**Hand-over after the visit: air conditioner for outdoor cabinet doors**

The customer builds sealed outdoor cabinets for electronics. Their equipment overheats in summer, and moisture damages it in winter. They want an air conditioner on the door that cools, heats and dries the cabinet air without mixing it with outside air. They need about 3,000 a year, at a middle price.

**The door is fixed:** cut-out 164 x 344 mm; six M6 clearance holes in two columns, 184 mm apart, at 140 mm pitch, centred on the cut-out.

**Room:** outside, at most 250 mm wide, 420 mm high and 140 mm deep from the door's outer face. Inside, at most 45 mm from that same face. Mass at most 8.5 kg. One fitter hangs it, and it must stay up by itself until it is fastened.

**Performance:** at least 250 W net cooling at 35 °C inside and out; at least 300 W of heating.

**Surroundings:** -40 to +55 °C, rain and dust, IP55 between outside and cabinet. Cabinets travel by lorry with the unit fitted; allow 5 g.

**Supply:** 220 V, 50 Hz, at most 3.5 A running. The earth lug is for M6.

**Water:** up to 5 litres a day, drained outdoors. A blocked or frozen drain must not wet the electrics.

**Safety and service:** a 12 mm test finger must not touch a fan. Covers open only with a tool. The outdoor fan and the cooling circuit must be reachable with the unit on the door. Settings are made from inside the cabinet, and an alarm contact is wanted.

**Design reasoning**

All sizes are in mm. x runs from the centreline, y back from the front face, z up from the bottom.

**What the brief turns into**

- Net cooling must be 250 W after heat leaks, so I aim for over 300 W at the coil.
- At 7.3 kg and 5 g the door fixings carry 7.3 x 9.81 x 5 = 358 N.
- Two air loops share a box less than 140 deep. Depth is the scarce size.

**1. Pump the heat with a compressor**

A plain air-to-air exchanger cannot cool below outside temperature. Thermoelectric modules could, but at an assumed 0.6 W of cooling per watt, 250 W takes about 420 W and leaves 670 W to reject. A small 24 V rotary compressor takes about 170 W for an estimated 345 W at the coil, so some 515 W is rejected. Its speed can also follow the load. It runs on R134a, about 100 g.

**2. Step the wall between the two airs**

The compressor's foot plate reaches y = 71, so the lower outdoor space needs a wall at y = 80. Above, the cabinet side must hold a 38 deep fan with a 28 deep heater in front of it.

- A flat wall at 80 fails even at the full 140. The rear panel's inner face would lie near y = 135, leaving 54 behind the wall and 16 in front of the fan. The heater does not fit.
- A flat wall at 50 leaves no room for the compressor.

One folded partition therefore stands at y = 80 below and y = 50 above, with a ledge at z = 146. The ledge also carries the condensate tray. The body comes out at 219 x 380 x 123.

**3. A thin condenser, so that air can get behind it**

The outer fan draws air in low, passes it over the compressor and pushes it out through the condenser. The core is 16 deep, which leaves 24 between it and the lined partition. A 30 deep fin-and-tube coil would leave 10. At an estimated 90 m³/h across 200 of width, that means 12.5 m/s instead of 5.2 m/s.

I choose a furnace-brazed aluminium core with 16 flat tubes at 9.3 pitch. The fin walls give 17 x 111 x 7.9 x 14.6 x 2 = 0.435 m². A disc in the left header sends the gas through ten tubes and back through six as it shrinks to liquid.

I design the high side for 25 bar. The headers are 20 x 1.2 tube. Between the tube slots the hoop stress is 2.5 x 17.6 / (2 x 1.2) x 9.3 / 7.8 = 22 MPa. Brazing anneals 3003 to a yield of about 40 MPa.

**4. Evaporator, heater and cabinet air**

The evaporator has 76 aluminium plates of 30 x 100 on eight copper passes, about 0.42 m² of fin. Air enters low, passes coil and heater, and leaves high through the inner fan. With compressor and heater running together, the unit dries the air. A 45° vane between outlet and inlet throws the cold air up and away from the inlet.

A capillary of 0.8 bore, about 1.2 m long, meters the refrigerant. It has no moving parts, but it cannot adapt to the weather; compressor speed has to do that.

**5. Two ways outdoors for the water**

The tray's floor slopes to a spigot. The hose trap holds 42 of water, about 410 Pa, against air leaking in. If the drain blocks, a standpipe takes the water from about 7 below the tray's rim and drops it on the outdoor side through a duckbill valve. The seal round the coil's inlet is open at the bottom, so drops fall into the tray.

**6. Keep the two airs apart**

Base, partition, two walls and roof are riveted galvanised steel, with a silicone bead on every seam. Steel posts set the gasket squeeze: the 3 mm panel seal closes to 2.0 (33 %) and the 6 mm door gasket to 3.8 (37 %). Tightening harder changes neither. Foam 4 thick lines the upper partition, part of the upper walls, and the roof.

**7. Fans out of reach**

Grille holes are 10 square at 12 pitch, so a 12 mm finger stops at its tip. A 10 long collar sets the outer fan's blades 16.8 behind the cover's face; without it they would lie at 6.8. The inner fan has a wire guard with 4.4 gaps round the fan's fixed hub.

**8. Hanging, opening and wiring**

Six M6 studs stand 20 beyond the door's outer face, so the unit can rest on them before the nuts go on. Its overhang tips the top outward, and until then the studs' grip in the holes alone would have to resist that. Two catches of 0.5 half-hard stainless strip, held at z = 251 by the deflector's screws, therefore snap behind the edge of the door's cut-out as the unit goes on. The weight acts an estimated 64 in front of the door and tips the unit about the gasket's lower edge, 248 below the catches: 7.3 x 9.81 x 64 / 248 = 18 N, or 9 N each. That bends the strip, at the edge of its screw's head, to 9 x 10 / 0.58 = 155 MPa, and snapping in bends it to an estimated 430 MPa; it yields near 760 MPa. The catches suit doors up to 6 thick. On a door of 1.5 the top leans out by 7, and its studs still reach 10 through. Pinched from inside, the catches let go. I must still ask the customer how thick the door is. The cover slides off forwards after six side screws, which frees the outer fan, condenser, compressor and access valve. The electrics and the evaporator lie on the cabinet side; reaching them means taking the unit off the door. That keeps the electrics dry but misses the brief for the evaporator, so it stays open. With its only plug in there, the outer fan could not be changed on the door either. Its lead therefore has a rainproof plug on top of the fan's frame, within reach from the side once the cover is off. For the evaporator I ask the customer: may its repair mean taking the unit off?

The 300 W supply sits on an aluminium spreader against the partition, so most of its loss goes outdoors. Keys, screen, mains plug and alarm plug face the cabinet.

**Making it, at 3,000 a year**

- Cover and rear panel: turret punched and bent. The cover's two top seams are welded, then it is powder coated.
- Other sheet parts: laser cut and bent, which needs no press tools. Holes stay clear of bends.
- Tray (ABS V0) and fan collar (PA6-GF30): injection moulded, with draft and walls near 2.
- Headers: sawn tube with milled slots and 0.1 brazing play. Condenser fins, rails and discs are clad sheet.
- Copper lines: CNC bent, with brazed sockets.
- Gaskets and linings: die-cut self-adhesive foam.
- Bought: compressor, drive, supply, fans, fan plug, heater, drier, flat tubes, valves, probes and fasteners.

**Order of assembly**

1. Furnace braze the condenser; expand and braze the evaporator.
2. Rivet partition and walls to the base, then seal the seams.
3. Fit tray, compressor, evaporator and roof; seal the roof and line the partition.
4. Fit the condenser and capillary; braze the lines.
5. Leak test, evacuate and charge; lag the cold pipe and line the walls.
6. Fit drain hose, outer fan, heater, spreader, drive, supply, controller and harnesses.
7. Screw on the rear panel with its fan, door gasket, deflector and catches; add the studs, then the cover.

**Check against the brief**

| Target | Verdict |
|---|---|
| 3,000 a year, middle price | processes suit the volume; not costed, so the parts list must be priced before release |
| Door cut-out and holes | met: studs on 184 x 280, 140 apart; the vane is 156 wide, and the catches spring in |
| 250 x 420 x 140 outside | met: 219 x 380 x 126.8 with the gasket squeezed |
| 45 into the cabinet | met: 36.8 at the vane's tip |
| 8.5 kg | met: 7.3 kg |
| Stays up until fastened | to be tested: 20 of stud beyond the door's face carries the weight, and two catches take the overhang's pull of 18 N on doors up to 6 thick |
| 250 W cooling | to be tested; estimate 310 W net |
| 300 W heating | heater rated 350 W at 230 V, about 350 x (220 / 230)² = 320 W at 220 V if its resistance stays the same; to be tested |
| -40 to +55 °C | to be tested |
| IP55 | to be tested |
| 5 g | to be tested; 358 / 8 = 45 N of shear on each M3 panel screw, plus pull from the overhang |
| 3.5 A running | to be tested in the cold, where a PTC heater draws more; at full load, supply 1.4 + heater 1.6 (if it still gives 350 W) = 3.0 A |
| M6 earth lug | met: M6 stud on the rear panel |
| 5 litres a day, blocked drain | drain and overflow provided; to be tested. Frost stays open: ice can shut trap and duckbill alike, so they need trace heating, which isn't in the model yet, or proof that the duckbill stays free |
| Test finger | met: holes of 10, guard gaps of 4.4 |
| Tool-only covers | met: all are screwed |
| Service on the door | partly missed: outdoor fan with its plug, condenser, compressor and access valve are reachable; the evaporator is not |
| Settings inside, alarm | settings met; the alarm plug faces the cabinet, its contact is to be tested |

**Weak spots still open**

- The condenser air warms by about 515 / (0.025 x 1.15 x 1005) = 18 K. At 55 °C outside it would leave near 73 °C, so the compressor must slow down and cooling falls. I must ask the customer how much cooling the cabinet needs then.
- The panel seal has no screw along its top and bottom edges, a span of 184. The IP test must look there first; if water enters, each edge needs a screw and post at its middle.
- Two copper-to-aluminium joints stand outdoors and depend on their shrink sleeves to stay dry. Before release, soaked samples must be cut open to show whether they do.

The model that follows has no way to the evaporator from outdoors. I hold back its release until the parts list is priced, the soaked joints have proved dry, the overflow has proved itself in frost, the catches have held the unit on a door as thick as the customer's, and the customer has agreed that the unit may come off for evaporator repairs.

design.py (build123d, millimetres) builds the pieces and their assembly, and ends with product, the parts list, where each made piece names the folder of its shop programs. Its other words: bodies: what moves as one, the first standing still; joins: how the copies of a body hold; joints: a tree, each at 0 in the pose drawn; order: each copy with the way it comes from, and how far; show: about six seconds of the product at work; stands: false if it is held, hung or bolted down; mounted: what a wall, door or bench holds; set: formed after fitting; in_place: wound, tied or threaded where it sits; yearly: how many are made in a year; spec: the ratings, loads, sizes and flows of such a product; harnesses: wires and cables with their ends, holds and runs, cut to length; fills: oil, gas, sand, potting or vacuum in a vessel, not drawn. Part 1 of 2:

FILE: design.py
from functools import cache

from build123d import *

# Case. The front is y = 0; the rear looks at the cabinet's door.
W, D, H = 219, 123, 380
T, THICK, BEND_R = 1.0, 1.2, 1.2
SETBACK, LIP = BEND_R + T, 15
COVER_D, COVER_PLAY = 121.5, 0.5
LEAD_IN, LEAD_ANGLE, RUNNER_Z = 8, 15, H - T - 0.6  # they guide the cover over the rear panel's flanges
MESH, MESH_PITCH = 10, 12
UPPER_GRILLE, LOWER_GRILLE = (-11, 286, 12, 13), (57.5, 85.5, 8, 9)  # x, z, columns, rows
COVER_SCREW_Y, COVER_SCREW_Z = 111, (15, 190, 365)
COVER_HEAD, COVER_CLEAR = 6, 4.6
CLEAR, CLINCH = 4.5, 5.4  # holes for M4 screws and M4 clinch nuts
RIVET_HOLE, RIVET_CLEAR = 3.3, 3.6  # the wider one lies under the head

# Frame: the faces that part outside air from cabinet air
FLOOR, STEP, ROOF = 15, 146, 376
UPPER_Y, LOWER_Y, FRAME_Y = 50, 80, 119.8
WALL_X, OPEN_X, OPEN_TOP = 101, 82, 361
FIX_X, DOOR_Z, PANEL_Z = 92, (49, 189, 329), (27, 135, 243, 351)  # six M6 studs on 184 x 280 for the cabinet's door
GASKET_Z, CUT_OUT = 189, (2 * OPEN_X, 344)  # the cut-out in that door
GASKET_T, DOOR_POST, DOOR_STUD = 6, (8.7, 6, 5), 25  # the posts stop the door at 37 % of squeeze
SEAL_T, PANEL_POST, PANEL_CLEAR = 3, (5.4, 3, 3), 3.8  # the posts stop the rear panel at 33 %
GASKET, BEAD, LINING = (2 * (WALL_X + T), 372), 4, 4
SIDES = (-1, 1)

# Fans, 92 x 38 with the standard square of 82.5
FAN, FAN_DEPTH, FAN_HOLES, FAN_BORE, FAN_HUB = 92, 38, 82.5, 89, 40
FAN_SCREW, FAN_HEAD, FAN_CLEAR = 5, 6.8, 5.2
PLATE_Y, COLLAR, COLLAR_W = 1.6, 10, 95  # the collar keeps the blades 17 behind the grille, beyond a test finger's 12
OUTER_FAN = (60.5, PLATE_Y + THICK + COLLAR, 84)
INNER_FAN, GUARD_T = (-30, D - THICK - FAN_DEPTH, 314), 1.8
SHELF_Z, SHELF, VANE, VANE_ANGLE = 265, 12, 40, 45  # the deflector between inlet and outlet
CATCH_T, CATCH_W, CATCH_Y, CATCH_L = 0.5, 14, D + GASKET_T + 6, 20  # the catches suit doors up to 6 thick
FAN_PLUG, FAN_PLUG_AT = (14, 32, 14), (94, 30, OUTER_FAN[2] + FAN / 2)  # on top of the outer fan's frame

# Parallel-flow condenser
COND_X, COND_Y, COND_Z = -16, 14, 274
HEADER_SPAN, HEADER_D, HEADER_WALL, HEADER_L = 146, 20, 1.2, 176
HEADER_X = [COND_X + s * HEADER_SPAN / 2 for s in SIDES]
TUBES, TUBE_PITCH, TUBE_W, TUBE_T, TUBE_L = 16, 9.3, 16, 1.4, 140
TUBE_Z = [(k - (TUBES - 1) / 2) * TUBE_PITCH for k in range(TUBES)]
FIN_T, FIN_PITCH, FIN_COUNT = 0.1, 1.1, 111
FIN_W, FIN_H = TUBE_W - TUBE_T, TUBE_PITCH - TUBE_T
RAIL_Z, RAIL_T = TUBE_Z[-1] + TUBE_T / 2 + FIN_H, 2
EAR_X, EAR_Z = 40, 89
DISC_D, DISC_T, DISC_Z, PORT_D, PORT_L = 17.5, 4, 82, 8, 24
BLOCK_Y, BLOCK_L, BLOCK_SOCKET, PORT_Y, PORT_SOCKET = 25, 16, 5, 19, 10
POCKET_Y, POCKET_Z = 14, -55  # the condenser's probe
INLET_Z, BAFFLE_Z = 6 * TUBE_PITCH, -2 * TUBE_PITCH  # ten tubes out, six back
PLAY = 0.1  # in every brazed socket

# Fin and tube evaporator
EVAP_Y, EVAP_Z, EVAP_D, EVAP_H = 99.5, 212, 30, 100
EVAP_TUBES = [(8 * (-1) ** k, 12 * (k - 3.5)) for k in range(8)]  # a zigzag from the bottom up, in y and z
PLATES, PLATE_T, PLATE_PITCH = 76, 0.15, 1.5
PACK_L = (PLATES - 1) * PLATE_PITCH + PLATE_T
SOCKET_X, SOCKET = -65, 6
PROBE, PROBE_D, PROBE_L, PROBE_H = (-8, 6), 4, 20, 7
END_ARM, END_SCREWS = (-12, 44), [(8, 0), (8, 32)]

# Copper lines as outside diameter, wall and bend radius; each slides into the bore of a larger one
LARGE, SMALL, FEED, CAPILLARY = (6, 0.45, 12), (5, 0.4, 10), (5, 1.5, 10), (1.9, 0.55, 10)
HAIRPIN, HAIRPIN_LEG = (5.8, 0.5, 10), 125  # as bent; its legs are expanded to the large size
HAIRPIN_R = HAIRPIN[2]
COMPRESSOR, MOUNT_H, SHELL_TOP = (-30, 38), 8, 100
FEET = [(COMPRESSOR[0] + 35 * i, COMPRESSOR[1] + 24 * j) for i in SIDES for j in SIDES]
SUCTION, DISCHARGE, CHARGE = (-70, 38), (-28, 20), (-47, 42)
SUCTION_DROP, FEED_DROP, DROP_END = (-77, 63), (-90, 63), 70
SUCTION_LEG = tuple(Vector(SUCTION_DROP) + Vector(2 * LARGE[2], 0).rotate(Axis.Z, 15))[:2]
RISER, LOOP_X, LOOP_Z, HOT_JOINT = (HEADER_X[0], COND_Y + PORT_Y), 45, 168, -20  # the hot-gas loop takes up the compressor's shake
DRIER_Z, DRIER_L = 90, 60
HANK_TURNS, HANK_LEAD, HANK_Y, HANK_Z = 6, 2.6, (COND_Y, 56), (30, 86)  # 1.23 m of bore 0.8 pass 2.3 g/s at 15 bar
STUB_RISE, STUB_ANGLE, STUB_L = 22, 45, 18

# Condensate
TRAY = [(-96, 118), (-96, 80), (0, 54), (34, 54), (80, 80), (80, 118)]
TRAY_H, TRAY_WALL, TRAY_FALL, TRAY_EAR = 18, 2, 3, 2.5
DRAIN, TRAP_RISE, OUTFALL, SPIGOT = (13, 65), (49, 70), (85, 70), (8, 5.5, 18)
HOSE = (11, 1.5, 17)
OVERFLOW, STANDPIPE, OVERFLOW_H, OVERFLOW_SLANT, DAM_Y = (31, 66), (12, 9.5), 14, 35, 109

# Electrics on the cabinet side, as x and z
SUPPLY, SUPPLY_SIZE = (-18, 48), (104, 58, 25)
SPREADER, SPREADER_SIZE = (-13, 72), (136, 106, 2)
DRIVE, DRIVE_SIZE = (52, 312), (62, 52, 22)
HEATER, HEATER_SIZE, HEATER_LUGS, LUG_T = (-36, 275), (116, 18, 26), 80, 2
BOARD, BOARD_SIZE, STANDOFF = (-18, 109), (122, 62, 1.6), 28
BOARD_HOLES = [(57 * i, 27 * j) for i in SIDES for j in SIDES]
SCREEN, KEYS, LAMP = (14, 15), [(4 + 11 * k, -4) for k in range(3)], (36, -4)  # on the board
MAINS_PLUG, ALARM_PLUG, AIR_SENSOR = (-32, 18), (44, 18), (54, 3)
KEY_H, KEY_TRAVEL = 16, 0.25  # the stems stand 2.6 out of the rear panel
EARTH, FRAME_EARTH, TAB_T, TAB_BLADE = (70, 56), (68, 32), 0.8, (10, 11)
CORD_CLAMP, RETURN_AIR, PROBE_LEAD_HOLE = (40, 28), (60, 212), (74, 188)
FAN_LEAD_HOLE, MOTOR_LEAD_HOLE = (88, 127), (88, 310)

LEFT, RIGHT, FRONT, BACK, DOWN, UP = (-1, 0, 0), (1, 0, 0), (0, -1, 0), (0, 1, 0), (0, 0, -1), (0, 0, 1)
ON_FLOOR = (Align.CENTER, Align.CENTER, Align.MIN)


def seat(x, y, z, facing):
    """The place of a fastener or unit that stands on a face."""
    return Plane((x, y, z), x_dir=BACK if facing[0] else LEFT, z_dir=facing).location


def behind(seats, grip):
    return [s * Pos(0, 0, -grip) * Rot(180, 0, 0) for s in seats]


def fan_corners(x, z):
    return [(x + i * FAN_HOLES / 2, z + j * FAN_HOLES / 2) for i in SIDES for j in SIDES]


SPREADER_AT = seat(SPREADER[0], LOWER_Y + T, SPREADER[1], BACK)
SUPPLY_AT = seat(SUPPLY[0], LOWER_Y + T + SPREADER_SIZE[2], SUPPLY[1], BACK)
DRIVE_AT = seat(DRIVE[0], UPPER_Y + T, DRIVE[1], BACK) * Rot(0, 0, 90)
HEATER_AT = seat(HEATER[0], UPPER_Y + T, HEATER[1], BACK)
BOARD_AT = seat(BOARD[0], LOWER_Y + STANDOFF, BOARD[1], BACK)
STUD_AT = seat(FRAME_EARTH[0], LOWER_Y, FRAME_EARTH[1], BACK)
EARTH_AT, TAB_AT = seat(EARTH[0], D, EARTH[1], BACK), seat(EARTH[0], D - THICK, EARTH[1], FRONT)
PROBE_CLIPS = [seat(0, 70, ROOF - T, DOWN), seat(RETURN_AIR[0], D, RETURN_AIR[1], BACK)]  # outlet air and return air
END_PLATES = [Pos(x, EVAP_Y, EVAP_Z) for x in (-PACK_L / 2 - T, PACK_L / 2)]

COVER_SEATS = [seat(s * W / 2, COVER_SCREW_Y, z, (s, 0, 0)) for s in SIDES for z in COVER_SCREW_Z]
PANEL_SEATS = [seat(s * FIX_X, D, z, BACK) for s in SIDES for z in PANEL_Z]
DOOR_SEATS = [seat(s * FIX_X, D - THICK, z, BACK) for s in SIDES for z in DOOR_Z]
TOP_EARS, LOW_EARS = ([seat(COND_X + s * EAR_X, UPPER_Y - RAIL_T, COND_Z + z, FRONT) for s in SIDES] for z in (EAR_Z, -EAR_Z))
PLATE_EAR = [seat(86, UPPER_Y - THICK, COND_Z + EAR_Z, FRONT)]
PLATE_FEET = [seat(x, 11, FLOOR - THICK, DOWN) for x in (28, 92)]
EVAP_SEATS = [seat(p.position.X + x, UPPER_Y, EVAP_Z + z, FRONT) for p in END_PLATES for x, z in END_SCREWS]
TRAY_SEATS = [seat(x, 61, STEP + TRAY_EAR, UP) for x in (-50, 66)]
SUPPLY_SEATS, UNIT_SEATS = ([at * Pos(s * (size[0] / 2 + 5), 0, LUG_T) for s in SIDES] for at, size in ((SUPPLY_AT, SUPPLY_SIZE), (DRIVE_AT, DRIVE_SIZE)))
UNIT_SEATS += [HEATER_AT * Pos(s * HEATER_LUGS / 2, 15, LUG_T) for s in SIDES]
SPREADER_SEATS = [SPREADER_AT * Pos(s * 57, 40, SPREADER_SIZE[2]) for s in SIDES]
DEFLECTOR_SEATS = [seat(s * 71, D + T + CATCH_T, SHELF_Z - 14, BACK) for s in SIDES]
CLAMP_SEAT = [seat(CORD_CLAMP[0], D + LUG_T, CORD_CLAMP[1], BACK)]
KEY_SEATS = [BOARD_AT * Pos(x, y, BOARD_SIZE[2]) for x, y in KEYS]
POSTS = [BOARD_AT * Pos(x, y, -STANDOFF) for x, y in BOARD_HOLES]
OUTER_FAN_SEATS = [seat(x, PLATE_Y, z, FRONT) for x, z in fan_corners(*OUTER_FAN[::2])]
INNER_FAN_SEATS = [seat(x, D + GUARD_T, z, BACK) for x, z in fan_corners(*INNER_FAN[::2])]
WALL_RIVETS = [seat(s * (WALL_X + T), y + 8.5, z, (s, 0, 0)) for s in SIDES
               for y, z in [(LOWER_Y, 35), (LOWER_Y, 130), (UPPER_Y, 175), (UPPER_Y, 260), (UPPER_Y, 345)]]
ROOF_RIVETS = [seat(s * (WALL_X + T), y, ROOF - 8.5, (s, 0, 0)) for s in SIDES for y in (65, 105)]
FOOT_RIVETS = [seat(x, LOWER_Y + 8.5, FLOOR - THICK, DOWN) for x in (-85, 42, 85)]  # their tails stand beside the power supply
HEEL_RIVETS = [seat(s * (WALL_X + T - 8.5), 106, FLOOR - THICK, DOWN) for s in SIDES]
PIPE_GROMMETS = [seat(*p, STEP, UP) for p in (SUCTION_DROP, FEED_DROP)]
WIRE_GROMMETS = [seat(x, y + T, z, BACK) for (x, z), y in ((FAN_LEAD_HOLE, LOWER_Y), (MOTOR_LEAD_HOLE, UPPER_Y))]
PROBE_GROMMET = [seat(PROBE_LEAD_HOLE[0], D, PROBE_LEAD_HOLE[1], BACK)]
DRAIN_GROMMETS, OVERFLOW_GROMMET = [seat(*DRAIN, STEP, UP), seat(*OUTFALL, FLOOR, UP)], seat(*OVERFLOW, STEP, UP)


def folded(plane, points, t, start, end, r=BEND_R):
    """Sheet bent along a middle line, from start to end along the plane's normal."""
    points = [Vector(p) for p in points]
    legs = [(b - a).normalized() for a, b in zip(points, points[1:])]
    shifts = [Vector(-v.Y, v.X) * t / 2 for v in (legs[0], *[(a + b) / (1 + a.dot(b)) for a, b in zip(legs, legs[1:])], legs[-1])]
    with BuildPart() as strip:
        with BuildSketch(plane.offset(start)):
            Polygon(*[p + s for p, s in zip(points, shifts)], *[p - s for p, s in zip(points, shifts)][::-1], align=None)
            for corner, a, b in zip(points[1:], legs, legs[1:]):
                fillet(vertices().sort_by_distance(corner + b - a)[0], r)
                fillet(vertices().sort_by_distance(corner - b + a)[0], r + t)
        extrude(amount=end - start)
    return strip.part


def channel(a, b, web, tip):
    """The middle line of a U, whose web runs from a to b."""
    return [(a, tip), (a, web), (b, web), (b, tip)]


def pierce(seats, d, depth=8):
    with Locations(*seats):
        Cylinder(d / 2, depth, mode=Mode.SUBTRACT)


def countersink(seats, d, head):
    with Locations(*seats):
        CounterSinkHole(d / 2, head / 2, 3, 90)


def drill(at, d, depth):
    """A blind hole that ends in the drill's point."""
    pierce([at], d, 2 * depth)
    with Locations(at * Pos(0, 0, -depth) * Rot(180, 0, 0)):
        Cone(d / 2, 0, 0.3 * d, align=ON_FLOOR, mode=Mode.SUBTRACT)


def grille(x, z, columns, rows):
    return [(x + p.position.X, z + p.position.Y) for p in GridLocations(MESH_PITCH, MESH_PITCH, columns, rows).local_locations]


def pipe(points, d, wall, r):
    """Tube through corner points, bent to radius r; with no wall it is solid."""
    with BuildLine() as line:
        FilletPolyline(*points, radius=r) if len(points) > 2 else Line(*points)
    path = line.wire()
    with BuildPart() as tube:
        with BuildSketch(Plane(path @ 0, z_dir=path % 0)):
            Circle(d / 2)
            if wall:
                Circle(d / 2 - wall, mode=Mode.SUBTRACT)
        sweep(path=path)
    return tube.part


def ring(d, bore, length):
    with BuildPart() as part:
        Cylinder(d / 2, length, align=ON_FLOOR)
        Hole(bore / 2)
    return part.part


# Sheet metal

def make_cover():
    side, top = W / 2 - T / 2, H - T / 2
    with BuildPart() as cover:
        add(folded(Plane.XY, channel(-side, side, T / 2, COVER_D), T, 0, H - SETBACK))
        add(folded(Plane.YZ, [(T / 2, H / 2), (T / 2, top), (COVER_D, top)], T, SETBACK - W / 2, W / 2 - SETBACK))
        with Locations((0, COVER_D, H)):  # top and sides close on two welded seams
            Box(W - 2 * T - 0.4, COVER_D - SETBACK, T, align=(Align.CENTER, Align.MAX, Align.MAX))
            with GridLocations(2 * side, 0, 2, 1):
                Box(T, COVER_D - SETBACK, LIP, align=(Align.CENTER, Align.MAX, Align.MAX))
        countersink(COVER_SEATS, COVER_CLEAR, COVER_HEAD)
        with Locations(*[(x, 0, z) for x, z in grille(*UPPER_GRILLE) + grille(*LOWER_GRILLE)]):
            Box(MESH, 4 * T, MESH, mode=Mode.SUBTRACT)
    return cover.part


def make_rear_panel():
    side, top, face, tip = W / 2 - T - COVER_PLAY - THICK / 2, ROOF + 0.5 + THICK / 2, D - THICK / 2, COVER_SCREW_Y - 9
    inset, lead = BEND_R + THICK / 2, Vector(side, tip) - Vector(0, LEAD_IN).rotate(Axis.Z, -LEAD_ANGLE)
    with BuildPart() as panel:
        add(folded(Plane.XY, [(-lead.X, lead.Y), *channel(-side, side, face, tip), lead], THICK, 0, top - inset - THICK))
        add(folded(Plane.YZ, [(face, H / 2), (face, top), (tip, top)], THICK, inset + THICK - side, side - inset - THICK))
        with BuildSketch(Plane(BOARD_AT)):
            with Locations(SCREEN):
                Rectangle(26, 15)
            for (x, y), width in ((MAINS_PLUG, 23), (ALARM_PLUG, 14)):  # a plug's screws stand above its pins
                with Locations((x, y + 5)):
                    Rectangle(width, 19)
            with Locations(*KEYS, LAMP):
                Circle(3)
            with Locations(AIR_SENSOR), GridLocations(7, 7, 2, 2):  # vents bring cabinet air to the humidity sensor
                Circle(CLEAR / 2)
        extrude(amount=D, mode=Mode.SUBTRACT)
        pierce(COVER_SEATS + DEFLECTOR_SEATS + CLAMP_SEAT, CLINCH)
        pierce(PANEL_SEATS, PANEL_CLEAR)
        pierce(DOOR_SEATS, DOOR_POST[0])
        pierce([EARTH_AT], 6.4)
        pierce(PROBE_GROMMET, SMALL[0] + 4)
        pierce(INNER_FAN_SEATS, FAN_CLEAR)
        pierce([seat(INNER_FAN[0], D, INNER_FAN[2], BACK)], FAN_BORE)
        with Locations(*[(x, D, z) for x, z in grille(0, EVAP_Z + 1, 9, 7) + grille(*SUPPLY, 3, 1)]):
            Box(MESH, 4 * T, MESH, mode=Mode.SUBTRACT)
    return panel.part


def make_deflector():
    """It throws the cold air up and away, and keeps it from the inlet below."""
    face, knee = D + T / 2, Vector(D + SHELF, SHELF_Z)
    with BuildPart() as deflector:
        add(folded(Plane.YZ, [(face, SHELF_Z - 21), (face, SHELF_Z), knee, knee + Vector(VANE, 0).rotate(Axis.Z, VANE_ANGLE)], T, -78, 78))
        fillet(edges().filter_by(lambda e: abs(e.length - T) < 0.01).sort_by(Axis.Y)[-2:], 6)
        with Locations((0, face, SHELF_Z - 20)):
            Box(112, 2 * T, 20, mode=Mode.SUBTRACT)
        pierce(DEFLECTOR_SEATS, CLEAR)
    return deflector.part


def make_door_catch():
    """It springs in through the door's cut-out and opens behind the edge, so that the unit can't tip off its studs."""
    foot, arm, nose = D + T + CATCH_T / 2, 77.5, CATCH_Y + CATCH_L
    with BuildPart() as catch:
        add(folded(Plane.XY, [(65, foot), (arm, foot), (arm, nose), (arm + 3.5, nose), (OPEN_X + 3, CATCH_Y)], CATCH_T, -CATCH_W / 2, CATCH_W / 2))
        pierce([seat(71, D + T, 0, BACK)], CLEAR)
    return catch.part


def make_base():
    side, deck = W / 2 - T - 0.6 - THICK / 2, FLOOR - THICK / 2
    with BuildPart() as base:
        add(folded(Plane.YZ, channel(PLATE_Y + THICK / 2, FRAME_Y - THICK / 2, deck, 0), THICK, -WALL_X - T, WALL_X + T))
        add(folded(Plane.XZ, channel(-side, side, deck, 0), THICK, -90, -6))
        pierce([Pos(*p, FLOOR) for p in FEET], 4)
        pierce([Pos(x, 50, FLOOR) for x in (-90, 40, 95)], 6)  # rain weeps
        pierce(PLATE_FEET, CLEAR)
        pierce(FOOT_RIVETS + HEEL_RIVETS, RIVET_CLEAR)
        pierce(DRAIN_GROMMETS[1:], SPIGOT[0] + 4)
    return base.part


def make_partition():
    lower, upper, side, web = LOWER_Y + T / 2, UPPER_Y + T / 2, WALL_X - T / 2, WALL_X - SETBACK
    profile = [(LOWER_Y + LIP, FLOOR + T / 2), (lower, FLOOR + T / 2), (lower, STEP - T / 2), (upper, STEP - T / 2), (upper, ROOF)]
    with BuildPart() as partition:
        add(folded(Plane.YZ, profile, T, -web, web))
        add(folded(Plane.XY, channel(-side, side, lower, LOWER_Y + LIP), T, FLOOR + 4, STEP - 4))
        add(folded(Plane.XY, channel(-side, side, upper, UPPER_Y + LIP), T, STEP + 3, OPEN_TOP))
        with Locations((0, (UPPER_Y + LOWER_Y + T) / 2, STEP - T / 2)):
            Box(2 * WALL_X, LOWER_Y - UPPER_Y - 5, T)
        pierce(TOP_EARS + PLATE_EAR + EVAP_SEATS, CLEAR)
        pierce(LOW_EARS + TRAY_SEATS + UNIT_SEATS + SPREADER_SEATS, CLINCH)
        pierce(SUPPLY_SEATS, CLINCH, 12)
        pierce(WALL_RIVETS + FOOT_RIVETS, RIVET_HOLE)
        pierce(PIPE_GROMMETS + WIRE_GROMMETS, SMALL[0] + 4)
        pierce(DRAIN_GROMMETS[:1], SPIGOT[0] + 4)
        pierce([OVERFLOW_GROMMET], STANDPIPE[0] + 4)
        pierce(POSTS, 4.2)
        pierce([STUD_AT], 4)
    return partition.part


def make_wall(s):
    mid, rear, heel = s * (WALL_X + T / 2), FRAME_Y - 3, LOWER_Y + LIP
    runner = [(heel + 5, ROOF), (heel + 3, RUNNER_Z), (UPPER_Y + 20, RUNNER_Z)]  # the cover rides up on it
    with BuildPart() as wall:
        with BuildSketch(Plane.YZ.offset(mid)):
            Polygon((LOWER_Y, FLOOR), (heel, FLOOR), (heel, FLOOR + 3), (rear, FLOOR + 3), (rear, ROOF), *runner, (UPPER_Y, ROOF),
                    (UPPER_Y, STEP - T), (LOWER_Y, STEP - T), align=None)
        extrude(amount=T / 2, both=True)
        add(folded(Plane.XY, [(mid, heel), (mid, FRAME_Y - T / 2), (s * OPEN_X, FRAME_Y - T / 2)], T, FLOOR + 3, OPEN_TOP - 0.5))
        add(folded(Plane.XZ, [(mid, STEP), (mid, FLOOR + T / 2), (s * (WALL_X + T - LIP), FLOOR + T / 2)], T, 1 - rear, -heel - 2))
        pierce(WALL_RIVETS + ROOF_RIVETS, RIVET_CLEAR)
        pierce(HEEL_RIVETS, RIVET_HOLE)
        pierce(PANEL_SEATS, PANEL_POST[0], 10)
    return wall.part


def make_left_wall():
    return make_wall(-1)


def make_right_wall():
    return make_wall(1)


def make_roof():
    front, rear, top, side = UPPER_Y + 1.5 * T, FRAME_Y - T / 2, ROOF - T / 2, WALL_X - T / 2
    with BuildPart() as roof:
        add(folded(Plane.YZ, [(front, OPEN_TOP - 6.5), (front, top), (rear, top), (rear, OPEN_TOP)], T, 3.5 - WALL_X, WALL_X - 3.5))
        add(folded(Plane.XZ, channel(-side, side, top, ROOF - LIP), T, 3 - rear, -3 - front))
        pierce(TOP_EARS + PLATE_EAR, CLINCH)
        pierce(ROOF_RIVETS, RIVET_HOLE)
    return roof.part


def make_fan_plate():
    """It carries the outer fan and shuts the air's way round the condenser's right header."""
    mid, foot, left, right, arm = PLATE_Y + THICK / 2, FLOOR + THICK / 2, 8, W / 2 - 2, COND_Z + EAR_Z - 10
    strip, tab, ear = HEADER_X[1] - 6, (74, 98), UPPER_Y - THICK / 2
    with BuildPart() as plate:
        with BuildSketch(Plane.XZ.offset(-mid)):
            Polygon((left, FLOOR + 4), (right, FLOOR + 4), (right, arm - 3), (tab[0] - 2, arm - 3), (tab[0] - 2, 361),
                    (strip, 361), (strip, 143), (left, 143), align=None)
            with Locations(OUTER_FAN[::2]):
                Circle(FAN_BORE / 2, mode=Mode.SUBTRACT)
        extrude(amount=THICK / 2, both=True)
        add(folded(Plane.YZ, [(mid, 2 * FLOOR), (mid, foot), (19, foot)], THICK, 18, WALL_X + T))
        add(folded(Plane.YZ, [(mid, COND_Z), (mid, arm), (ear, arm), (ear, arm + 17)], THICK, *tab))
        countersink(OUTER_FAN_SEATS, FAN_CLEAR, FAN_HEAD)
        pierce(PLATE_FEET, CLINCH)
        pierce(PLATE_EAR, CLEAR)
    return plate.part


def make_fan_collar():
    with BuildPart() as collar:
        with BuildSketch():
            RectangleRounded(COLLAR_W, COLLAR_W, 6)
        extrude(amount=2)
        Cone(FAN / 2 + 0.5, FAN / 2 + 0.3, COLLAR, align=ON_FLOOR)
        with GridLocations(FAN_HOLES, FAN_HOLES, 2, 2):
            Cone(4.5, 4.3, COLLAR, align=ON_FLOOR)
        fillet([e for wire in faces().filter_by(Plane.XY).sort_by(Axis.Z)[1].inner_wires() for e in wire.edges()], 0.5)
        Cone(FAN_BORE / 2, FAN_BORE / 2 + 0.2, COLLAR, align=ON_FLOOR, mode=Mode.SUBTRACT)
        with GridLocations(FAN_HOLES, FAN_HOLES, 2, 2):
            Cone(FAN_CLEAR / 2, FAN_CLEAR / 2 + 0.2, COLLAR, align=ON_FLOOR, mode=Mode.SUBTRACT)
    return collar.part


def make_spreader():
    """Bedded in thermal paste, it leads the supply's loss into the partition and so to the outside air."""
    with BuildPart() as plate:
        with BuildSketch(Plane(SPREADER_AT)):
            RectangleRounded(*SPREADER_SIZE[:2], 3)
        extrude(amount=SPREADER_SIZE[2])
        pierce(SUPPLY_SEATS + SPREADER_SEATS, CLEAR, 10)
        pierce(POSTS, 6)
    return plate.part


@cache
def seams():
    """The bead that shuts the frame's seams and bend reliefs, and so parts the two airs."""
    front, upper, rear, low, step, top = LOWER_Y + 0.2, UPPER_Y + T / 2, FRAME_Y - 0.2, FLOOR - T, STEP - T + 0.2, ROOF - T / 2
    with BuildSketch(Plane.YZ) as seam:
        outline = Polygon((front, low), (rear, low), (rear, top), (upper, top), (upper, step), (front, step), align=None)
        offset(outline, -BEAD, kind=Kind.INTERSECTION, mode=Mode.SUBTRACT)
    with BuildPart() as bead:
        for s in SIDES:
            extrude(seam.sketch.moved(Pos(s * (WALL_X + T / 2), 0)), BEAD + T / 2, dir=(-s, 0, 0))
        with Locations((0, LOWER_Y, FLOOR), (0, upper + T, top - 2)):
            Box(2 * WALL_X, 2, 2, align=ON_FLOOR)
        add([make_base(), make_partition(), make_left_wall(), make_right_wall(), make_roof()], mode=Mode.SUBTRACT)
    return bead.solids().sort_by(SortBy.VOLUME)[-1]


def make_sealant(keep):
    """The empty frame is sealed first, and the roof once it is on."""
    return split(seams(), Plane.XY.offset(OPEN_TOP - 7), keep).solids().sort_by(SortBy.VOLUME)[-1]


def gasket(outer, inner, t, holes=()):
    with BuildPart() as part:
        with BuildSketch():
            RectangleRounded(*outer, 3)
            RectangleRounded(*inner, 1, mode=Mode.SUBTRACT)
            for points, d in holes:
                with Locations(*[(p.position.X, p.position.Z - GASKET_Z) for p in points]):
                    Circle(d / 2, mode=Mode.SUBTRACT)
        extrude(amount=t)
    return part.part


def make_door_gasket():
    return gasket(GASKET, CUT_OUT, GASKET_T, [(PANEL_SEATS + DOOR_SEATS, 9)])


def make_panel_seal():
    return gasket(GASKET, CUT_OUT, SEAL_T, [(PANEL_SEATS, 6)])


def foam(outline, t, windows=(), holes=()):
    """A die-cut pad; windows are (x, y, width, height), holes (x, y, diameter)."""
    with BuildPart() as pad:
        with BuildSketch():
            Polygon(*outline, align=None)
            for x, y, *size in windows:
                with Locations((x, y)):
                    Rectangle(*size, mode=Mode.SUBTRACT)
            fillet(vertices(), 1)
            for x, y, d in holes:
                with Locations((x, y)):
                    Circle(d / 2, mode=Mode.SUBTRACT)
        extrude(amount=t)
    return pad.part


def corners(x0, x1, y0, y1):
    return [(x0, y0), (x1, y0), (x1, y1), (x0, y1)]


def make_inlet_seal():
    """Its legs bear on the end plates; it is open below, so that the fins drain into the tray."""
    return foam(corners(-66, 66, STEP + TRAY_H + 0.5 - EVAP_Z, 52), 10, [(0, -8, 112, EVAP_H)])


def make_partition_lining():
    """The drive sheds its heat through a window."""
    windows = [(*DRIVE, 48, 84), *[(s.position.X - 4, s.position.Z + 1, 34, 18) for s in LOW_EARS]]
    windows += [(at[0], at[2], 14, 14) for at, looks, *_ in TIES.values() if looks == FRONT]
    holes = [(*MOTOR_LEAD_HOLE, 14), *[(s.position.X, s.position.Z, 10) for s in EVAP_SEATS + UNIT_SEATS[2:]]]
    return foam(corners(-WALL_X - T, WALL_X + T, STEP + 2, OPEN_TOP - 12), LINING, windows, holes)


def make_wall_lining():
    return foam(corners(UPPER_Y - LINING, LOWER_Y + 12, STEP, ROOF - 2), LINING)


def make_roof_lining():
    probe, tie = PROBE_CLIPS[0].position, TIES["s5"][0]
    return foam(corners(5 - WALL_X, WALL_X - 5, UPPER_Y + 5, FRAME_Y - 5), LINING, [(probe.X, probe.Y, 14, 14), (*tie[:2], 14, 14)])


def make_tray_lagging():
    """It keeps the tray from sweating over the electrics."""
    (left, rear), right = TRAY[0], TRAY[-1][0]
    with BuildPart() as lagging:
        with BuildSketch(Plane.XY.offset(STEP - LINING)):
            Polygon(*corners(left, right, LOWER_Y + T, rear), align=None)
        extrude(amount=LINING)
        with BuildSketch(Plane.XY.offset(STEP - LINING)):
            Polygon(*corners(1 - OPEN_X, right, rear, rear + LINING), align=None)
        extrude(amount=TRAY_H + 2)
    return lagging.part


def make_coil_seal():
    """Black foam between cover and condenser; its top bar lies behind the grille's top row."""
    return foam(corners(-80, 66, -86, 92), 5, [(0, 2, 134, 148)])


def make_overlay():  # the window over the screen
    with BuildPart() as film:
        with BuildSketch():
            RectangleRounded(34, 23, 2)
        extrude(amount=0.5)
    return film.part


# Condenser

def make_header(discs=(-DISC_Z, DISC_Z)):
    """The tubes' slots open toward +x; the discs sit in cross slots on the other side."""
    with BuildPart() as header:
        Cylinder(HEADER_D / 2, HEADER_L)
        Hole(HEADER_D / 2 - HEADER_WALL)
        with BuildSketch(Plane.YZ), Locations(*[(0, z) for z in TUBE_Z]):
            SlotOverall(TUBE_W + PLAY, TUBE_T + PLAY)
        extrude(amount=HEADER_D, mode=Mode.SUBTRACT)
        with Locations(*[(-HEADER_D, 0, z) for z in discs]):
            Box(2 * HEADER_D, 2 * HEADER_D, DISC_T + PLAY, mode=Mode.SUBTRACT)
    return header.part


def make_inlet_header():
    with BuildPart() as header:
        add(make_header((-DISC_Z, BAFFLE_Z, DISC_Z)))
        pierce([seat(0, HEADER_D / 2, INLET_Z, BACK)], SMALL[0] + PLAY)
    return header.part


def make_flat_tube():
    with BuildPart() as tube:
        with BuildSketch(Plane.YZ):
            SlotOverall(TUBE_W, TUBE_T)
            with GridLocations(1.8, 0, 8, 1):
                Rectangle(1.5, 0.8, mode=Mode.SUBTRACT)
        extrude(amount=TUBE_L / 2, both=True)
    return tube.part


def make_condenser_fin():
    with BuildPart() as fin:
        with BuildSketch(Plane.XZ):
            with Locations(*[(k * FIN_PITCH, FIN_H / 2) for k in range(FIN_COUNT)]):
                Rectangle(FIN_T, FIN_H)
            with Locations(*[((k + 0.5) * FIN_PITCH, FIN_T / 2 if k % 2 else FIN_H - FIN_T / 2) for k in range(FIN_COUNT - 1)]):
                Rectangle(FIN_PITCH, FIN_T)
        extrude(amount=-FIN_W)
    return fin.part


def make_rail():
    """The core's side plate, brazed to both headers, with two arms to the partition and an eye that steadies the inlet pipe."""
    mid, ear = RAIL_Z + RAIL_T / 2, UPPER_Y - COND_Y - RAIL_T / 2
    with BuildPart() as rail:
        with BuildSketch(Plane.XY.offset(RAIL_Z)):
            Rectangle(HEADER_SPAN - 12, HEADER_D - 1)
            with Locations((HEADER_SPAN / 2 - 4, 17)):
                RectangleRounded(24, 20, 2)
            with Locations((HEADER_SPAN / 2, PORT_Y)):
                Circle(SMALL[0] / 2 + 2, mode=Mode.SUBTRACT)
            with GridLocations(HEADER_SPAN, 0, 2, 1):
                Circle((HEADER_D + PLAY) / 2, mode=Mode.SUBTRACT)
        extrude(amount=RAIL_T)
        for s in SIDES:
            add(folded(Plane.YZ, [(0, mid), (ear, mid), (ear, EAR_Z + 7)], RAIL_T, s * EAR_X - 12, s * EAR_X + 12, RAIL_T))
        pierce([seat(s * EAR_X, ear, EAR_Z, FRONT) for s in SIDES], CLEAR)
    return rail.part


def make_disc():  # header cap and baffle; its larger half fills the cross slot
    with BuildPart() as disc:
        with BuildSketch():
            Circle(HEADER_D / 2)
            split(bisect_by=Plane.YZ, keep=Keep.BOTTOM)
            Circle(DISC_D / 2)
        extrude(amount=DISC_T / 2, both=True)
    return disc.part


def make_outlet_disc():
    with BuildPart() as disc:
        add(make_disc())
        Hole((PORT_D + PLAY) / 2)
    return disc.part


def make_saddle():  # it sits on a header
    with BuildPart() as block:
        with BuildSketch():
            Rectangle(11, BLOCK_Y, align=(Align.CENTER, Align.MIN))
            Circle((HEADER_D + PLAY) / 2, mode=Mode.SUBTRACT)
            fillet(vertices(), 0.4)
        extrude(amount=BLOCK_L / 2, both=True)
    return block.part


def make_inlet_block():
    with BuildPart() as block:
        add(make_saddle())
        drill(seat(0, HEADER_D / 2, 0, FRONT), SMALL[0] + PLAY, PORT_Y + 1 - HEADER_D / 2)
        drill(seat(0, PORT_Y, -BLOCK_L / 2, DOWN), PORT_D + PLAY, BLOCK_SOCKET)
    return block.part


def make_probe_pocket():
    with BuildPart() as pocket:
        add(make_saddle())
        pierce([Pos(0, POCKET_Y)], PROBE_D + PLAY, BLOCK_L)
    return pocket.part


def make_port():
    return ring(PORT_D, SMALL[0] + PLAY, PORT_L)


# Evaporator

def make_fin_pack():
    """Stacked along z; the collars space the fins, and the hairpins are expanded into them."""
    with BuildPart() as pack:
        with Locations(*[(0, 0, k * PLATE_PITCH) for k in range(PLATES)]):
            Box(EVAP_D, EVAP_H, PLATE_T, align=ON_FLOOR)
        with Locations(*EVAP_TUBES):
            Cylinder(LARGE[0] / 2 + PLATE_T, PACK_L, align=ON_FLOOR)
        with BuildSketch():
            with Locations(*EVAP_TUBES):
                Circle(LARGE[0] / 2)
            with Locations(PROBE):
                Circle((PROBE_D + PLAY) / 2)
        extrude(amount=PACK_L, mode=Mode.SUBTRACT)
    return pack.part


def make_end_plate():
    wall = UPPER_Y + 1.5 * T - EVAP_Y
    with BuildPart() as plate:
        Box(T, EVAP_D, EVAP_H, align=(Align.MIN, Align.CENTER, Align.CENTER))
        add(folded(Plane.XY, [(T / 2, 0), (T / 2, wall), (LIP, wall)], T, *END_ARM))
        pierce([seat(0, *p, RIGHT) for p in EVAP_TUBES], LARGE[0])
        pierce([seat(0, *PROBE, RIGHT)], PROBE_D + PLAY)
        pierce([seat(x, wall, z, FRONT) for x, z in END_SCREWS], CLINCH)
    return plate.part


def u_bend(leg):
    return [(0, -HAIRPIN_R, 0), (leg + HAIRPIN_R, -HAIRPIN_R, 0), (leg + HAIRPIN_R, HAIRPIN_R, 0), (0, HAIRPIN_R, 0)]


def across_tubes(k, x, way):
    """The place of a U between evaporator tubes k and k + 1."""
    a, b = (Vector(x, EVAP_Y + y, EVAP_Z + z) for y, z in EVAP_TUBES[k:k + 2])
    return Plane((a + b) / 2, x_dir=way, z_dir=(b - a).cross(Vector(way))).location


def tail(k, drop):
    y, z = EVAP_Y + EVAP_TUBES[k][0], EVAP_Z + EVAP_TUBES[k][1]
    return [(SOCKET_X + SOCKET, y, z), (drop[0], y, z), (*drop, z), (*drop, DROP_END)]


def hank():
    """The capillary's corners: down from the drier, round a flat coil, and up to the feed tube."""
    x, lead, (front, rear), (low, high) = HEADER_X[0], HANK_LEAD, HANK_Y, HANK_Z
    points = [(x, front, DRIER_Z + SOCKET)]
    for _ in range(HANK_TURNS):
        points += [(x, front, low), (x - lead / 2, rear, low), (x - lead / 2, rear, high), (x - lead, front, high)]
        x -= lead
    return points + [(x, front, low - 4), (*FEED_DROP, low - 4), (*FEED_DROP, DROP_END + SOCKET)]


def level(z, *points):
    return [(*p, z) for p in points]


PORTS = [seat(HEADER_X[0], COND_Y, COND_Z - DISC_Z + DISC_T / 2, DOWN), seat(*RISER, COND_Z + INLET_Z - BLOCK_L / 2 + BLOCK_SOCKET, DOWN)]
LIQUID_END, INLET_END = ((port * Pos(0, 0, PORT_L - PORT_SOCKET)).position for port in PORTS)
STUB_KNEE = Pos(*CHARGE, SHELL_TOP + STUB_RISE) * Rot(STUB_ANGLE, 0, 0)
LOOP_Y = DISCHARGE[1]
LINES = {  # corner points, outside diameter, wall, bend radius
    "hairpin": (u_bend(HAIRPIN_LEG), *HAIRPIN),
    "return_bend": (u_bend(10), *SMALL[:2], HAIRPIN_R),
    "feed_tube": (tail(0, FEED_DROP), *FEED),
    "suction_tail": (tail(7, SUCTION_DROP), *SMALL),
    "suction_pipe": ([(*SUCTION, SHELL_TOP), *level(128, SUCTION, SUCTION_LEG), *level(50, SUCTION_LEG, SUCTION_DROP), (*SUCTION_DROP, DROP_END + SOCKET)], *LARGE),
    "discharge_pipe": ([(*DISCHARGE, SHELL_TOP), *level(LOOP_Z - 2 * LARGE[2], DISCHARGE, (LOOP_X, LOOP_Y)),
                        *level(LOOP_Z, (LOOP_X, LOOP_Y), (HOT_JOINT - SOCKET, LOOP_Y))], *LARGE),
    "inlet_elbow": ([INLET_END, *level(LOOP_Z, RISER, (RISER[0] + 25, LOOP_Y), (HOT_JOINT, LOOP_Y))], *SMALL),
    "liquid_pipe": ([(HEADER_X[0], COND_Y, DRIER_Z + DRIER_L - SOCKET), tuple(LIQUID_END)], *SMALL),
    "capillary": (hank(), *CAPILLARY),
    "charging_stub": ([(*CHARGE, SHELL_TOP), STUB_KNEE.position, (STUB_KNEE * Pos(0, 0, STUB_L)).position], *LARGE),
}


def make_line(name):
    return pipe(*LINES[name])


def make_hairpin():
    """It is laced with 0.2 of play, then expanded into the fins and end plates."""
    with BuildPart() as hairpin:
        add(make_line("hairpin"))
        for r, mode in ((LARGE[0] / 2, Mode.ADD), (LARGE[0] / 2 - LARGE[1], Mode.SUBTRACT)):
            with BuildSketch(Plane.YZ), GridLocations(2 * HAIRPIN_R, 0, 2, 1):
                Circle(r)
            extrude(amount=HAIRPIN_LEG - 1, mode=mode)
    return hairpin.part


def make_damper(low, high):
    """Sealant gunned round the capillary's turns, so that they can't ring or rub."""
    with BuildPart() as damper:
        with Locations((HEADER_X[0] - HANK_TURNS * HANK_LEAD / 2, sum(HANK_Y) / 2, low)):
            Box(HANK_TURNS * HANK_LEAD + 4, 12, high - low, align=ON_FLOOR)
        add(pipe(hank(), CAPILLARY[0] + PLAY, 0, CAPILLARY[2]), mode=Mode.SUBTRACT)
    return damper.part


TRAY_FLOOR = Plane((*DRAIN, STEP + 4), x_dir=RIGHT, z_dir=UP).rotated((TRAY_FALL, 0, 0))  # the middle of the sloping floor
OVERFLOW_MOUTH = Plane((*OVERFLOW, STEP + OVERFLOW_H), x_dir=RIGHT, z_dir=UP).rotated((-OVERFLOW_SLANT, 0, 0))  # water runs in low, air leaves high


def overflow_bore():
    bore = Pos(*OVERFLOW, STEP - SPIGOT[2]) * Solid.make_cone(STANDPIPE[1] / 2, STANDPIPE[1] / 2 - 0.35, SPIGOT[2] + TRAY_H)
    return bore.split(OVERFLOW_MOUTH, Keep.BOTTOM)


def make_tray():
    with BuildSketch() as plan:
        Polygon(*TRAY, align=None)
        fillet(vertices(), 5)
    with BuildSketch() as inside:
        offset(plan.sketch, -TRAY_WALL)
    with BuildPart() as tray:
        extrude(plan.sketch.moved(Pos(0, 0, STEP)), TRAY_H, dir=UP, taper=1)
        with BuildSketch(Plane.XY.offset(STEP)), Locations(*[(p.position.X, p.position.Y + 8) for p in TRAY_SEATS]):
            SlotCenterToCenter(16, 12, rotation=90)
        extrude(amount=TRAY_EAR)
        for z, way in ((STEP + TRAY_H, -1), (STEP, 1)):
            hollow = Solid.extrude_taper(inside.face().moved(Pos(0, 0, z)), (0, 0, way * TRAY_H), 1)
            hollow = hollow.split(TRAY_FLOOR.offset(-way * TRAY_WALL / 2), Keep.TOP if way < 0 else Keep.BOTTOM)
            add(hollow.fillet(0.8, hollow.faces().sort_by(Axis((0, 0, 0), (0, 0, way)))[-1].edges()), mode=Mode.SUBTRACT)
        for at, d in ((DRAIN, SPIGOT[0]), (OVERFLOW, STANDPIPE[0])):
            with Locations((*at, STEP - SPIGOT[2])):
                Cone(d / 2, d / 2 + 0.2, SPIGOT[2] + 4, align=ON_FLOOR)
        standpipe = Pos(*OVERFLOW, STEP + 4) * Solid.make_cone(STANDPIPE[0] / 2 + 0.1, STANDPIPE[0] / 2 - 0.1, TRAY_H)
        add(standpipe.split(OVERFLOW_MOUTH, Keep.BOTTOM))  # from 7 below the rim it lets the water outdoors, if the drain blocks or freezes
        add(overflow_bore(), mode=Mode.SUBTRACT)
        with BuildSketch(Plane.XY.offset(STEP + 6.5)), Locations((0, DAM_Y)):  # a rib keeps the air from passing under the coil
            SlotOverall(PACK_L, 1.5)
        extrude(amount=9, taper=1)
        with Locations((*DRAIN, STEP - SPIGOT[2])):
            Cone(SPIGOT[1] / 2, SPIGOT[1] / 2 - 0.3, SPIGOT[2] + 8, align=ON_FLOOR, mode=Mode.SUBTRACT)
        pierce(TRAY_SEATS, CLEAR)
    return tray.part


def make_controller():
    with BuildPart() as board:
        with BuildSketch():
            RectangleRounded(*BOARD_SIZE[:2], 2)
            with Locations(*BOARD_HOLES):
                Circle(1.6, mode=Mode.SUBTRACT)
        extrude(amount=BOARD_SIZE[2])
    return board.part


# Bought units

def make_fan_frame():
    """It blows along z."""
    with BuildPart() as frame:
        with BuildSketch():
            RectangleRounded(FAN, FAN, 5)
            Circle(FAN_BORE / 2, mode=Mode.SUBTRACT)
            with GridLocations(FAN_HOLES, FAN_HOLES, 2, 2):
                Circle(4.3 / 2, mode=Mode.SUBTRACT)
        extrude(amount=FAN_DEPTH)
        with BuildSketch(Plane.XY.offset(FAN_DEPTH - 3)):
            Circle(FAN_HUB / 2)
            with PolarLocations(0, 2, 20, 180):
                Rectangle(FAN_BORE + 1, 4)
        extrude(amount=3)
        with Locations((0, 0, 12)):
            Cylinder(6, FAN_DEPTH - 12, align=ON_FLOOR)
    return frame.part


def make_fan_rotor():
    with BuildSketch() as section:
        with Locations((FAN_HUB / 2 - 2, 0)):
            Rectangle((FAN_BORE - FAN_HUB) / 2 + 1, 2.5, align=(Align.MIN, Align.CENTER))
    blade = Solid.extrude_linear_with_rotation(section.face(), (0, 0, 0), (0, 0, 27), -48)
    with BuildPart() as rotor:
        with Locations((0, 0, 2)):
            Cylinder(FAN_HUB / 2, FAN_DEPTH - 6, align=ON_FLOOR)
        fillet(edges().sort_by(Axis.Z)[0], 1.5)
        with Locations((0, 0, 4)), PolarLocations(0, 7):
            add(blade)
        with Locations((0, 0, 12)):
            Cylinder(6.05, FAN_DEPTH, align=ON_FLOOR, mode=Mode.SUBTRACT)
    return rotor.part


def make_fan_plug():  # plug and socket, pushed together
    with BuildPart() as pair:
        Box(*FAN_PLUG, align=ON_FLOOR)
        fillet(edges().filter_by(Axis.Y), 2)
    return pair.part


def make_finger_guard():
    with BuildPart() as guard:
        with Locations((0, 0, 2.2)):
            for r in range(14, 45, 6):
                Torus(r, 0.8)
        with Locations((0, 0, GUARD_T / 2)), PolarLocations(34, 4, 45):
            Cylinder(0.8, 43, rotation=(0, 90, 0))
        with GridLocations(FAN_HOLES, FAN_HOLES, 2, 2):
            add(ring(9, FAN_CLEAR, GUARD_T))
    return guard.part


def make_access_valve():  # with its core and cap
    with BuildPart() as valve:
        Cylinder(4, 8, align=ON_FLOOR)
        with BuildSketch(Plane.XY.offset(8)):
            RegularPolygon(5.5, 6, major_radius=False)
        extrude(amount=6)
        with Locations((0, 0, 14)):
            Cylinder(6, 14, align=ON_FLOOR)
        pierce([Location()], LARGE[0] + PLAY, 2 * SOCKET)
    return valve.part


def make_duckbill():  # its lips lie shut
    r = STANDPIPE[0] / 2 + 1.5
    with BuildPart() as valve:
        Cylinder(r, 12, align=ON_FLOOR)
        with BuildSketch(Plane.XY.offset(12)):
            Circle(r)
        with BuildSketch(Plane.XY.offset(22)):
            Ellipse(r + 0.5, 1)
        loft()
        pierce([Location()], STANDPIPE[0] - 0.2, 22)
    return valve.part


def make_compressor():
    foot = FLOOR + MOUNT_H
    with BuildPart() as unit:
        with Locations((*COMPRESSOR, foot - 2)):
            Cylinder(28, SHELL_TOP - foot + 2, align=ON_FLOOR)
        with Locations((*SUCTION, 48)):  # accumulator
            Cylinder(11.5, SHELL_TOP - 48, align=ON_FLOOR)
        fillet(edges().filter_by(GeomType.CIRCLE), 4)
        with Locations(*[(COMPRESSOR[0] - 28, SUCTION[1], z) for z in (56, 86)]):
            Box(10, 12, 8)
        with BuildSketch(Plane.XY.offset(foot)):
            with Locations(COMPRESSOR):
                RectangleRounded(88, 66, 9)
            with Locations(*FEET):
                Circle(4.5, mode=Mode.SUBTRACT)
        extrude(amount=2)
        with Locations((COMPRESSOR[0] + 8, COMPRESSOR[1] + 8, SHELL_TOP)):  # terminal cover
            Box(20, 18, 12, align=ON_FLOOR)
        with Locations(*[(*p, SHELL_TOP) for p in (SUCTION, DISCHARGE, CHARGE)]):
            Cylinder(3.8, 2 * SOCKET)
            Cylinder((LARGE[0] + PLAY) / 2, SOCKET, align=ON_FLOOR, mode=Mode.SUBTRACT)
    return unit.part


def bush(bore, steps):
    """A round piece from (diameter, length) steps, upward from z = 0."""
    with BuildPart() as part:
        z = 0
        for d, length in steps:
            with Locations((0, 0, z)):
                Cylinder(d / 2, length, align=ON_FLOOR)
            z += length
        Hole(bore / 2)
    return part.part


def make_grommet(d, t=T):
    """Its bore is stretched over a tube of diameter d."""
    return bush(d - 0.5, [(d + 7, 1.5), (d + 4, t), (d + 7, 1.5)]).transformed((0, 0, 0), (0, 0, -t - 1.5))


def make_joint_sleeve():
    """Shrunk over a port and its copper pipe, it keeps water off the two metals."""
    with BuildPart() as sleeve:
        add(bush(SMALL[0] + PLAY, [(PORT_D + 2, 13), (SMALL[0] + 2, 13)]))
        pierce([Location()], PORT_D + PLAY, 24)
    return sleeve.part


def make_drier():
    with BuildPart() as drier:
        with BuildSketch(Plane.XZ):
            bore, top = (CAPILLARY[0] + PLAY) / 2, (SMALL[0] + PLAY) / 2
            Polygon((bore, 0), (2, 0), (2, 6), (8, 13), (8, DRIER_L - 13), (3.3, DRIER_L - 6), (3.3, DRIER_L), (top, DRIER_L),
                    (top, DRIER_L - 7), (7.3, DRIER_L - 14), (7.3, 14), (bore, 7), align=None)
        revolve(axis=Axis.Z)
    return drier.part


def make_module(length, width, height):
    """An enclosed power unit on a base plate with two lugs."""
    with BuildPart() as unit:
        Box(length, width, height, align=ON_FLOOR)
        Box(length + 20, 14, LUG_T, align=ON_FLOOR)
        with Locations((6, 0, height)), GridLocations(0, 6, 1, 7):
            Box(length - 24, 3, 6, mode=Mode.SUBTRACT)
        with GridLocations(length + 10, 0, 2, 1):
            Hole(CLEAR / 2)
    return unit.part


def make_heater():
    """It spans the air's way from the coil to the fan, between the partition and the fan's frame."""
    length, width, depth = HEATER_SIZE
    with BuildPart() as heater:
        with Locations((0, 0, LUG_T + depth / 2)):
            Box(length, width, depth)
            with GridLocations(3, 0, 35, 1), Locations((0, 0, -7), (0, 0, 7)):
                Box(2.5, width, 10, mode=Mode.SUBTRACT)
        with GridLocations(HEATER_LUGS, 0, 2, 1):
            Box(10, width, LUG_T, align=ON_FLOOR)
            with Locations((0, 15, 0)):
                Box(10, 12, LUG_T, align=ON_FLOOR)
                Hole(CLEAR / 2)
    return heater.part


def make_key():
    with BuildPart() as key:
        Box(6, 6, 3.6, align=ON_FLOOR)
        with Locations((0, 0, 1 - KEY_TRAVEL)):
            Cylinder(1.8, 4, align=ON_FLOOR, mode=Mode.SUBTRACT)
    return key.part


def make_tie_mount():  # the tie passes along y
    with BuildPart() as mount:
        Box(12, 12, 1, align=ON_FLOOR)
        Box(7, 5, 3.5, align=ON_FLOOR)
        with Locations((0, 0, 1)):
            Box(4, 5, 1.5, align=ON_FLOOR, mode=Mode.SUBTRACT)
    return mount.part


def make_clip(d, height):
    with BuildPart() as clip:
        Box(d + 8, d + 8, 1, align=ON_FLOOR)
        Box(10, d + 2, height + d / 2 + 0.5, align=ON_FLOOR)
        pierce([seat(0, 0, height, RIGHT)], d, 12)
    return clip.part


def make_cord_clamp():  # a P-clip; the cord passes along y
    with BuildPart() as clamp:
        Box(16, 10, LUG_T, align=ON_FLOOR)
        Hole(CLEAR / 2)
        with Locations((-10, 0, 5.1)):
            Cylinder(5, 10, rotation=(90, 0, 0))
            Cylinder(4, 10, rotation=(90, 0, 0), mode=Mode.SUBTRACT)
    return clamp.part


def make_earth_tab():
    with BuildPart() as tab:
        add(folded(Plane.XZ, [(0, TAB_T / 2), (TAB_BLADE[0], TAB_T / 2), TAB_BLADE], TAB_T, -6.3 / 2, 6.3 / 2, TAB_T))
        Cylinder(6, TAB_T, align=ON_FLOOR)
        pierce([Location()], 6.4)
    return tab.part


def make_bolt(d, length, flats, height):  # ISO 4017
    with BuildPart() as bolt:
        with BuildSketch():
            RegularPolygon(flats / 2, 6, major_radius=False)
        extrude(amount=height)
        Cylinder(d / 2, length, align=(Align.CENTER, Align.CENTER, Align.MAX))
    return bolt.part


def make_set_screw(d, length):  # ISO 4026
    with BuildPart() as screw:
        Cylinder(d / 2, length, align=(Align.CENTER, Align.CENTER, Align.MAX))
        with BuildSketch():
            RegularPolygon(d / 4, 6, major_radius=False)
        extrude(amount=-d / 2, mode=Mode.SUBTRACT)
    return screw.part


def make_pan_screw(d, length, head, height):  # ISO 7045
    with BuildPart() as screw:
        Cylinder(head / 2, height, align=ON_FLOOR)
        fillet(edges().sort_by(Axis.Z)[-1], height / 2)
        Cylinder(d / 2, length, align=(Align.CENTER, Align.CENTER, Align.MAX))
        with Locations((0, 0, height)), PolarLocations(0, 2, 0, 180):
            Box(d, d / 4, height, mode=Mode.SUBTRACT)
    return screw.part


def make_countersunk_screw(d, length, head):
    with BuildPart() as screw:
        with BuildSketch(Plane.XZ):
            Polygon((0, 0), (0, -length), (d / 2, -length), (d / 2, (d - head) / 2), (head / 2, 0), align=None)
        revolve(axis=Axis.Z)
        with PolarLocations(0, 2, 0, 180):
            Box(head / 2, 1, 3, mode=Mode.SUBTRACT)
    return screw.part

def make_rivet(grip, d=3.2):
    with BuildPart() as rivet:
        with BuildSketch(Plane.XZ):
            Polygon((0, 1.9), (0, -grip - 1.9), (1.9, -grip - 1.3), (2.8, -grip), (d / 2, -grip), (d / 2, 0), (2.8, 0), (1.9, 1.3), align=None)
        revolve(axis=Axis.Z)
    return rivet.part


def make_clinch_nut(d, shank, body, height):
    return bush(d, [(shank, 0.9), (body, height)]).transformed((0, 0, 0), (0, 0, -0.9))


def make_nut(d, flats, height):
    with BuildPart() as nut:
        with BuildSketch():
            RegularPolygon(flats / 2, 6, major_radius=False)
            Circle(d / 2, mode=Mode.SUBTRACT)
        extrude(amount=height)
    return nut.part


def make_pin(d, length):
    with BuildPart() as pin:
        Cylinder(d / 2, length, align=ON_FLOOR)
    return pin.part


MOUNT = [(16, MOUNT_H), (9, 2), (14, 3)]
MOUNT_TOP = FLOOR + sum(length for _, length in MOUNT)
TRAP = [(*DRAIN, STEP - 4), (*DRAIN, 62), (*TRAP_RISE, 62), (*TRAP_RISE, 112), (*OUTFALL, 112), (*OUTFALL, FLOOR + 1.5)]
LAGGING = [[(*drop, STEP + 2), (*drop, z), (drop[0], y, z)]  # on the cold tubes, as far as the tray
           for drop, y, z in ((SUCTION_DROP, 81, EVAP_Z + EVAP_TUBES[7][1]), (FEED_DROP, 90, EVAP_Z + EVAP_TUBES[0][1]))]
LAGGING += [[(*SUCTION, 114), *LINES["suction_pipe"][0][1:-1], (*SUCTION_DROP, STEP - 4)]]
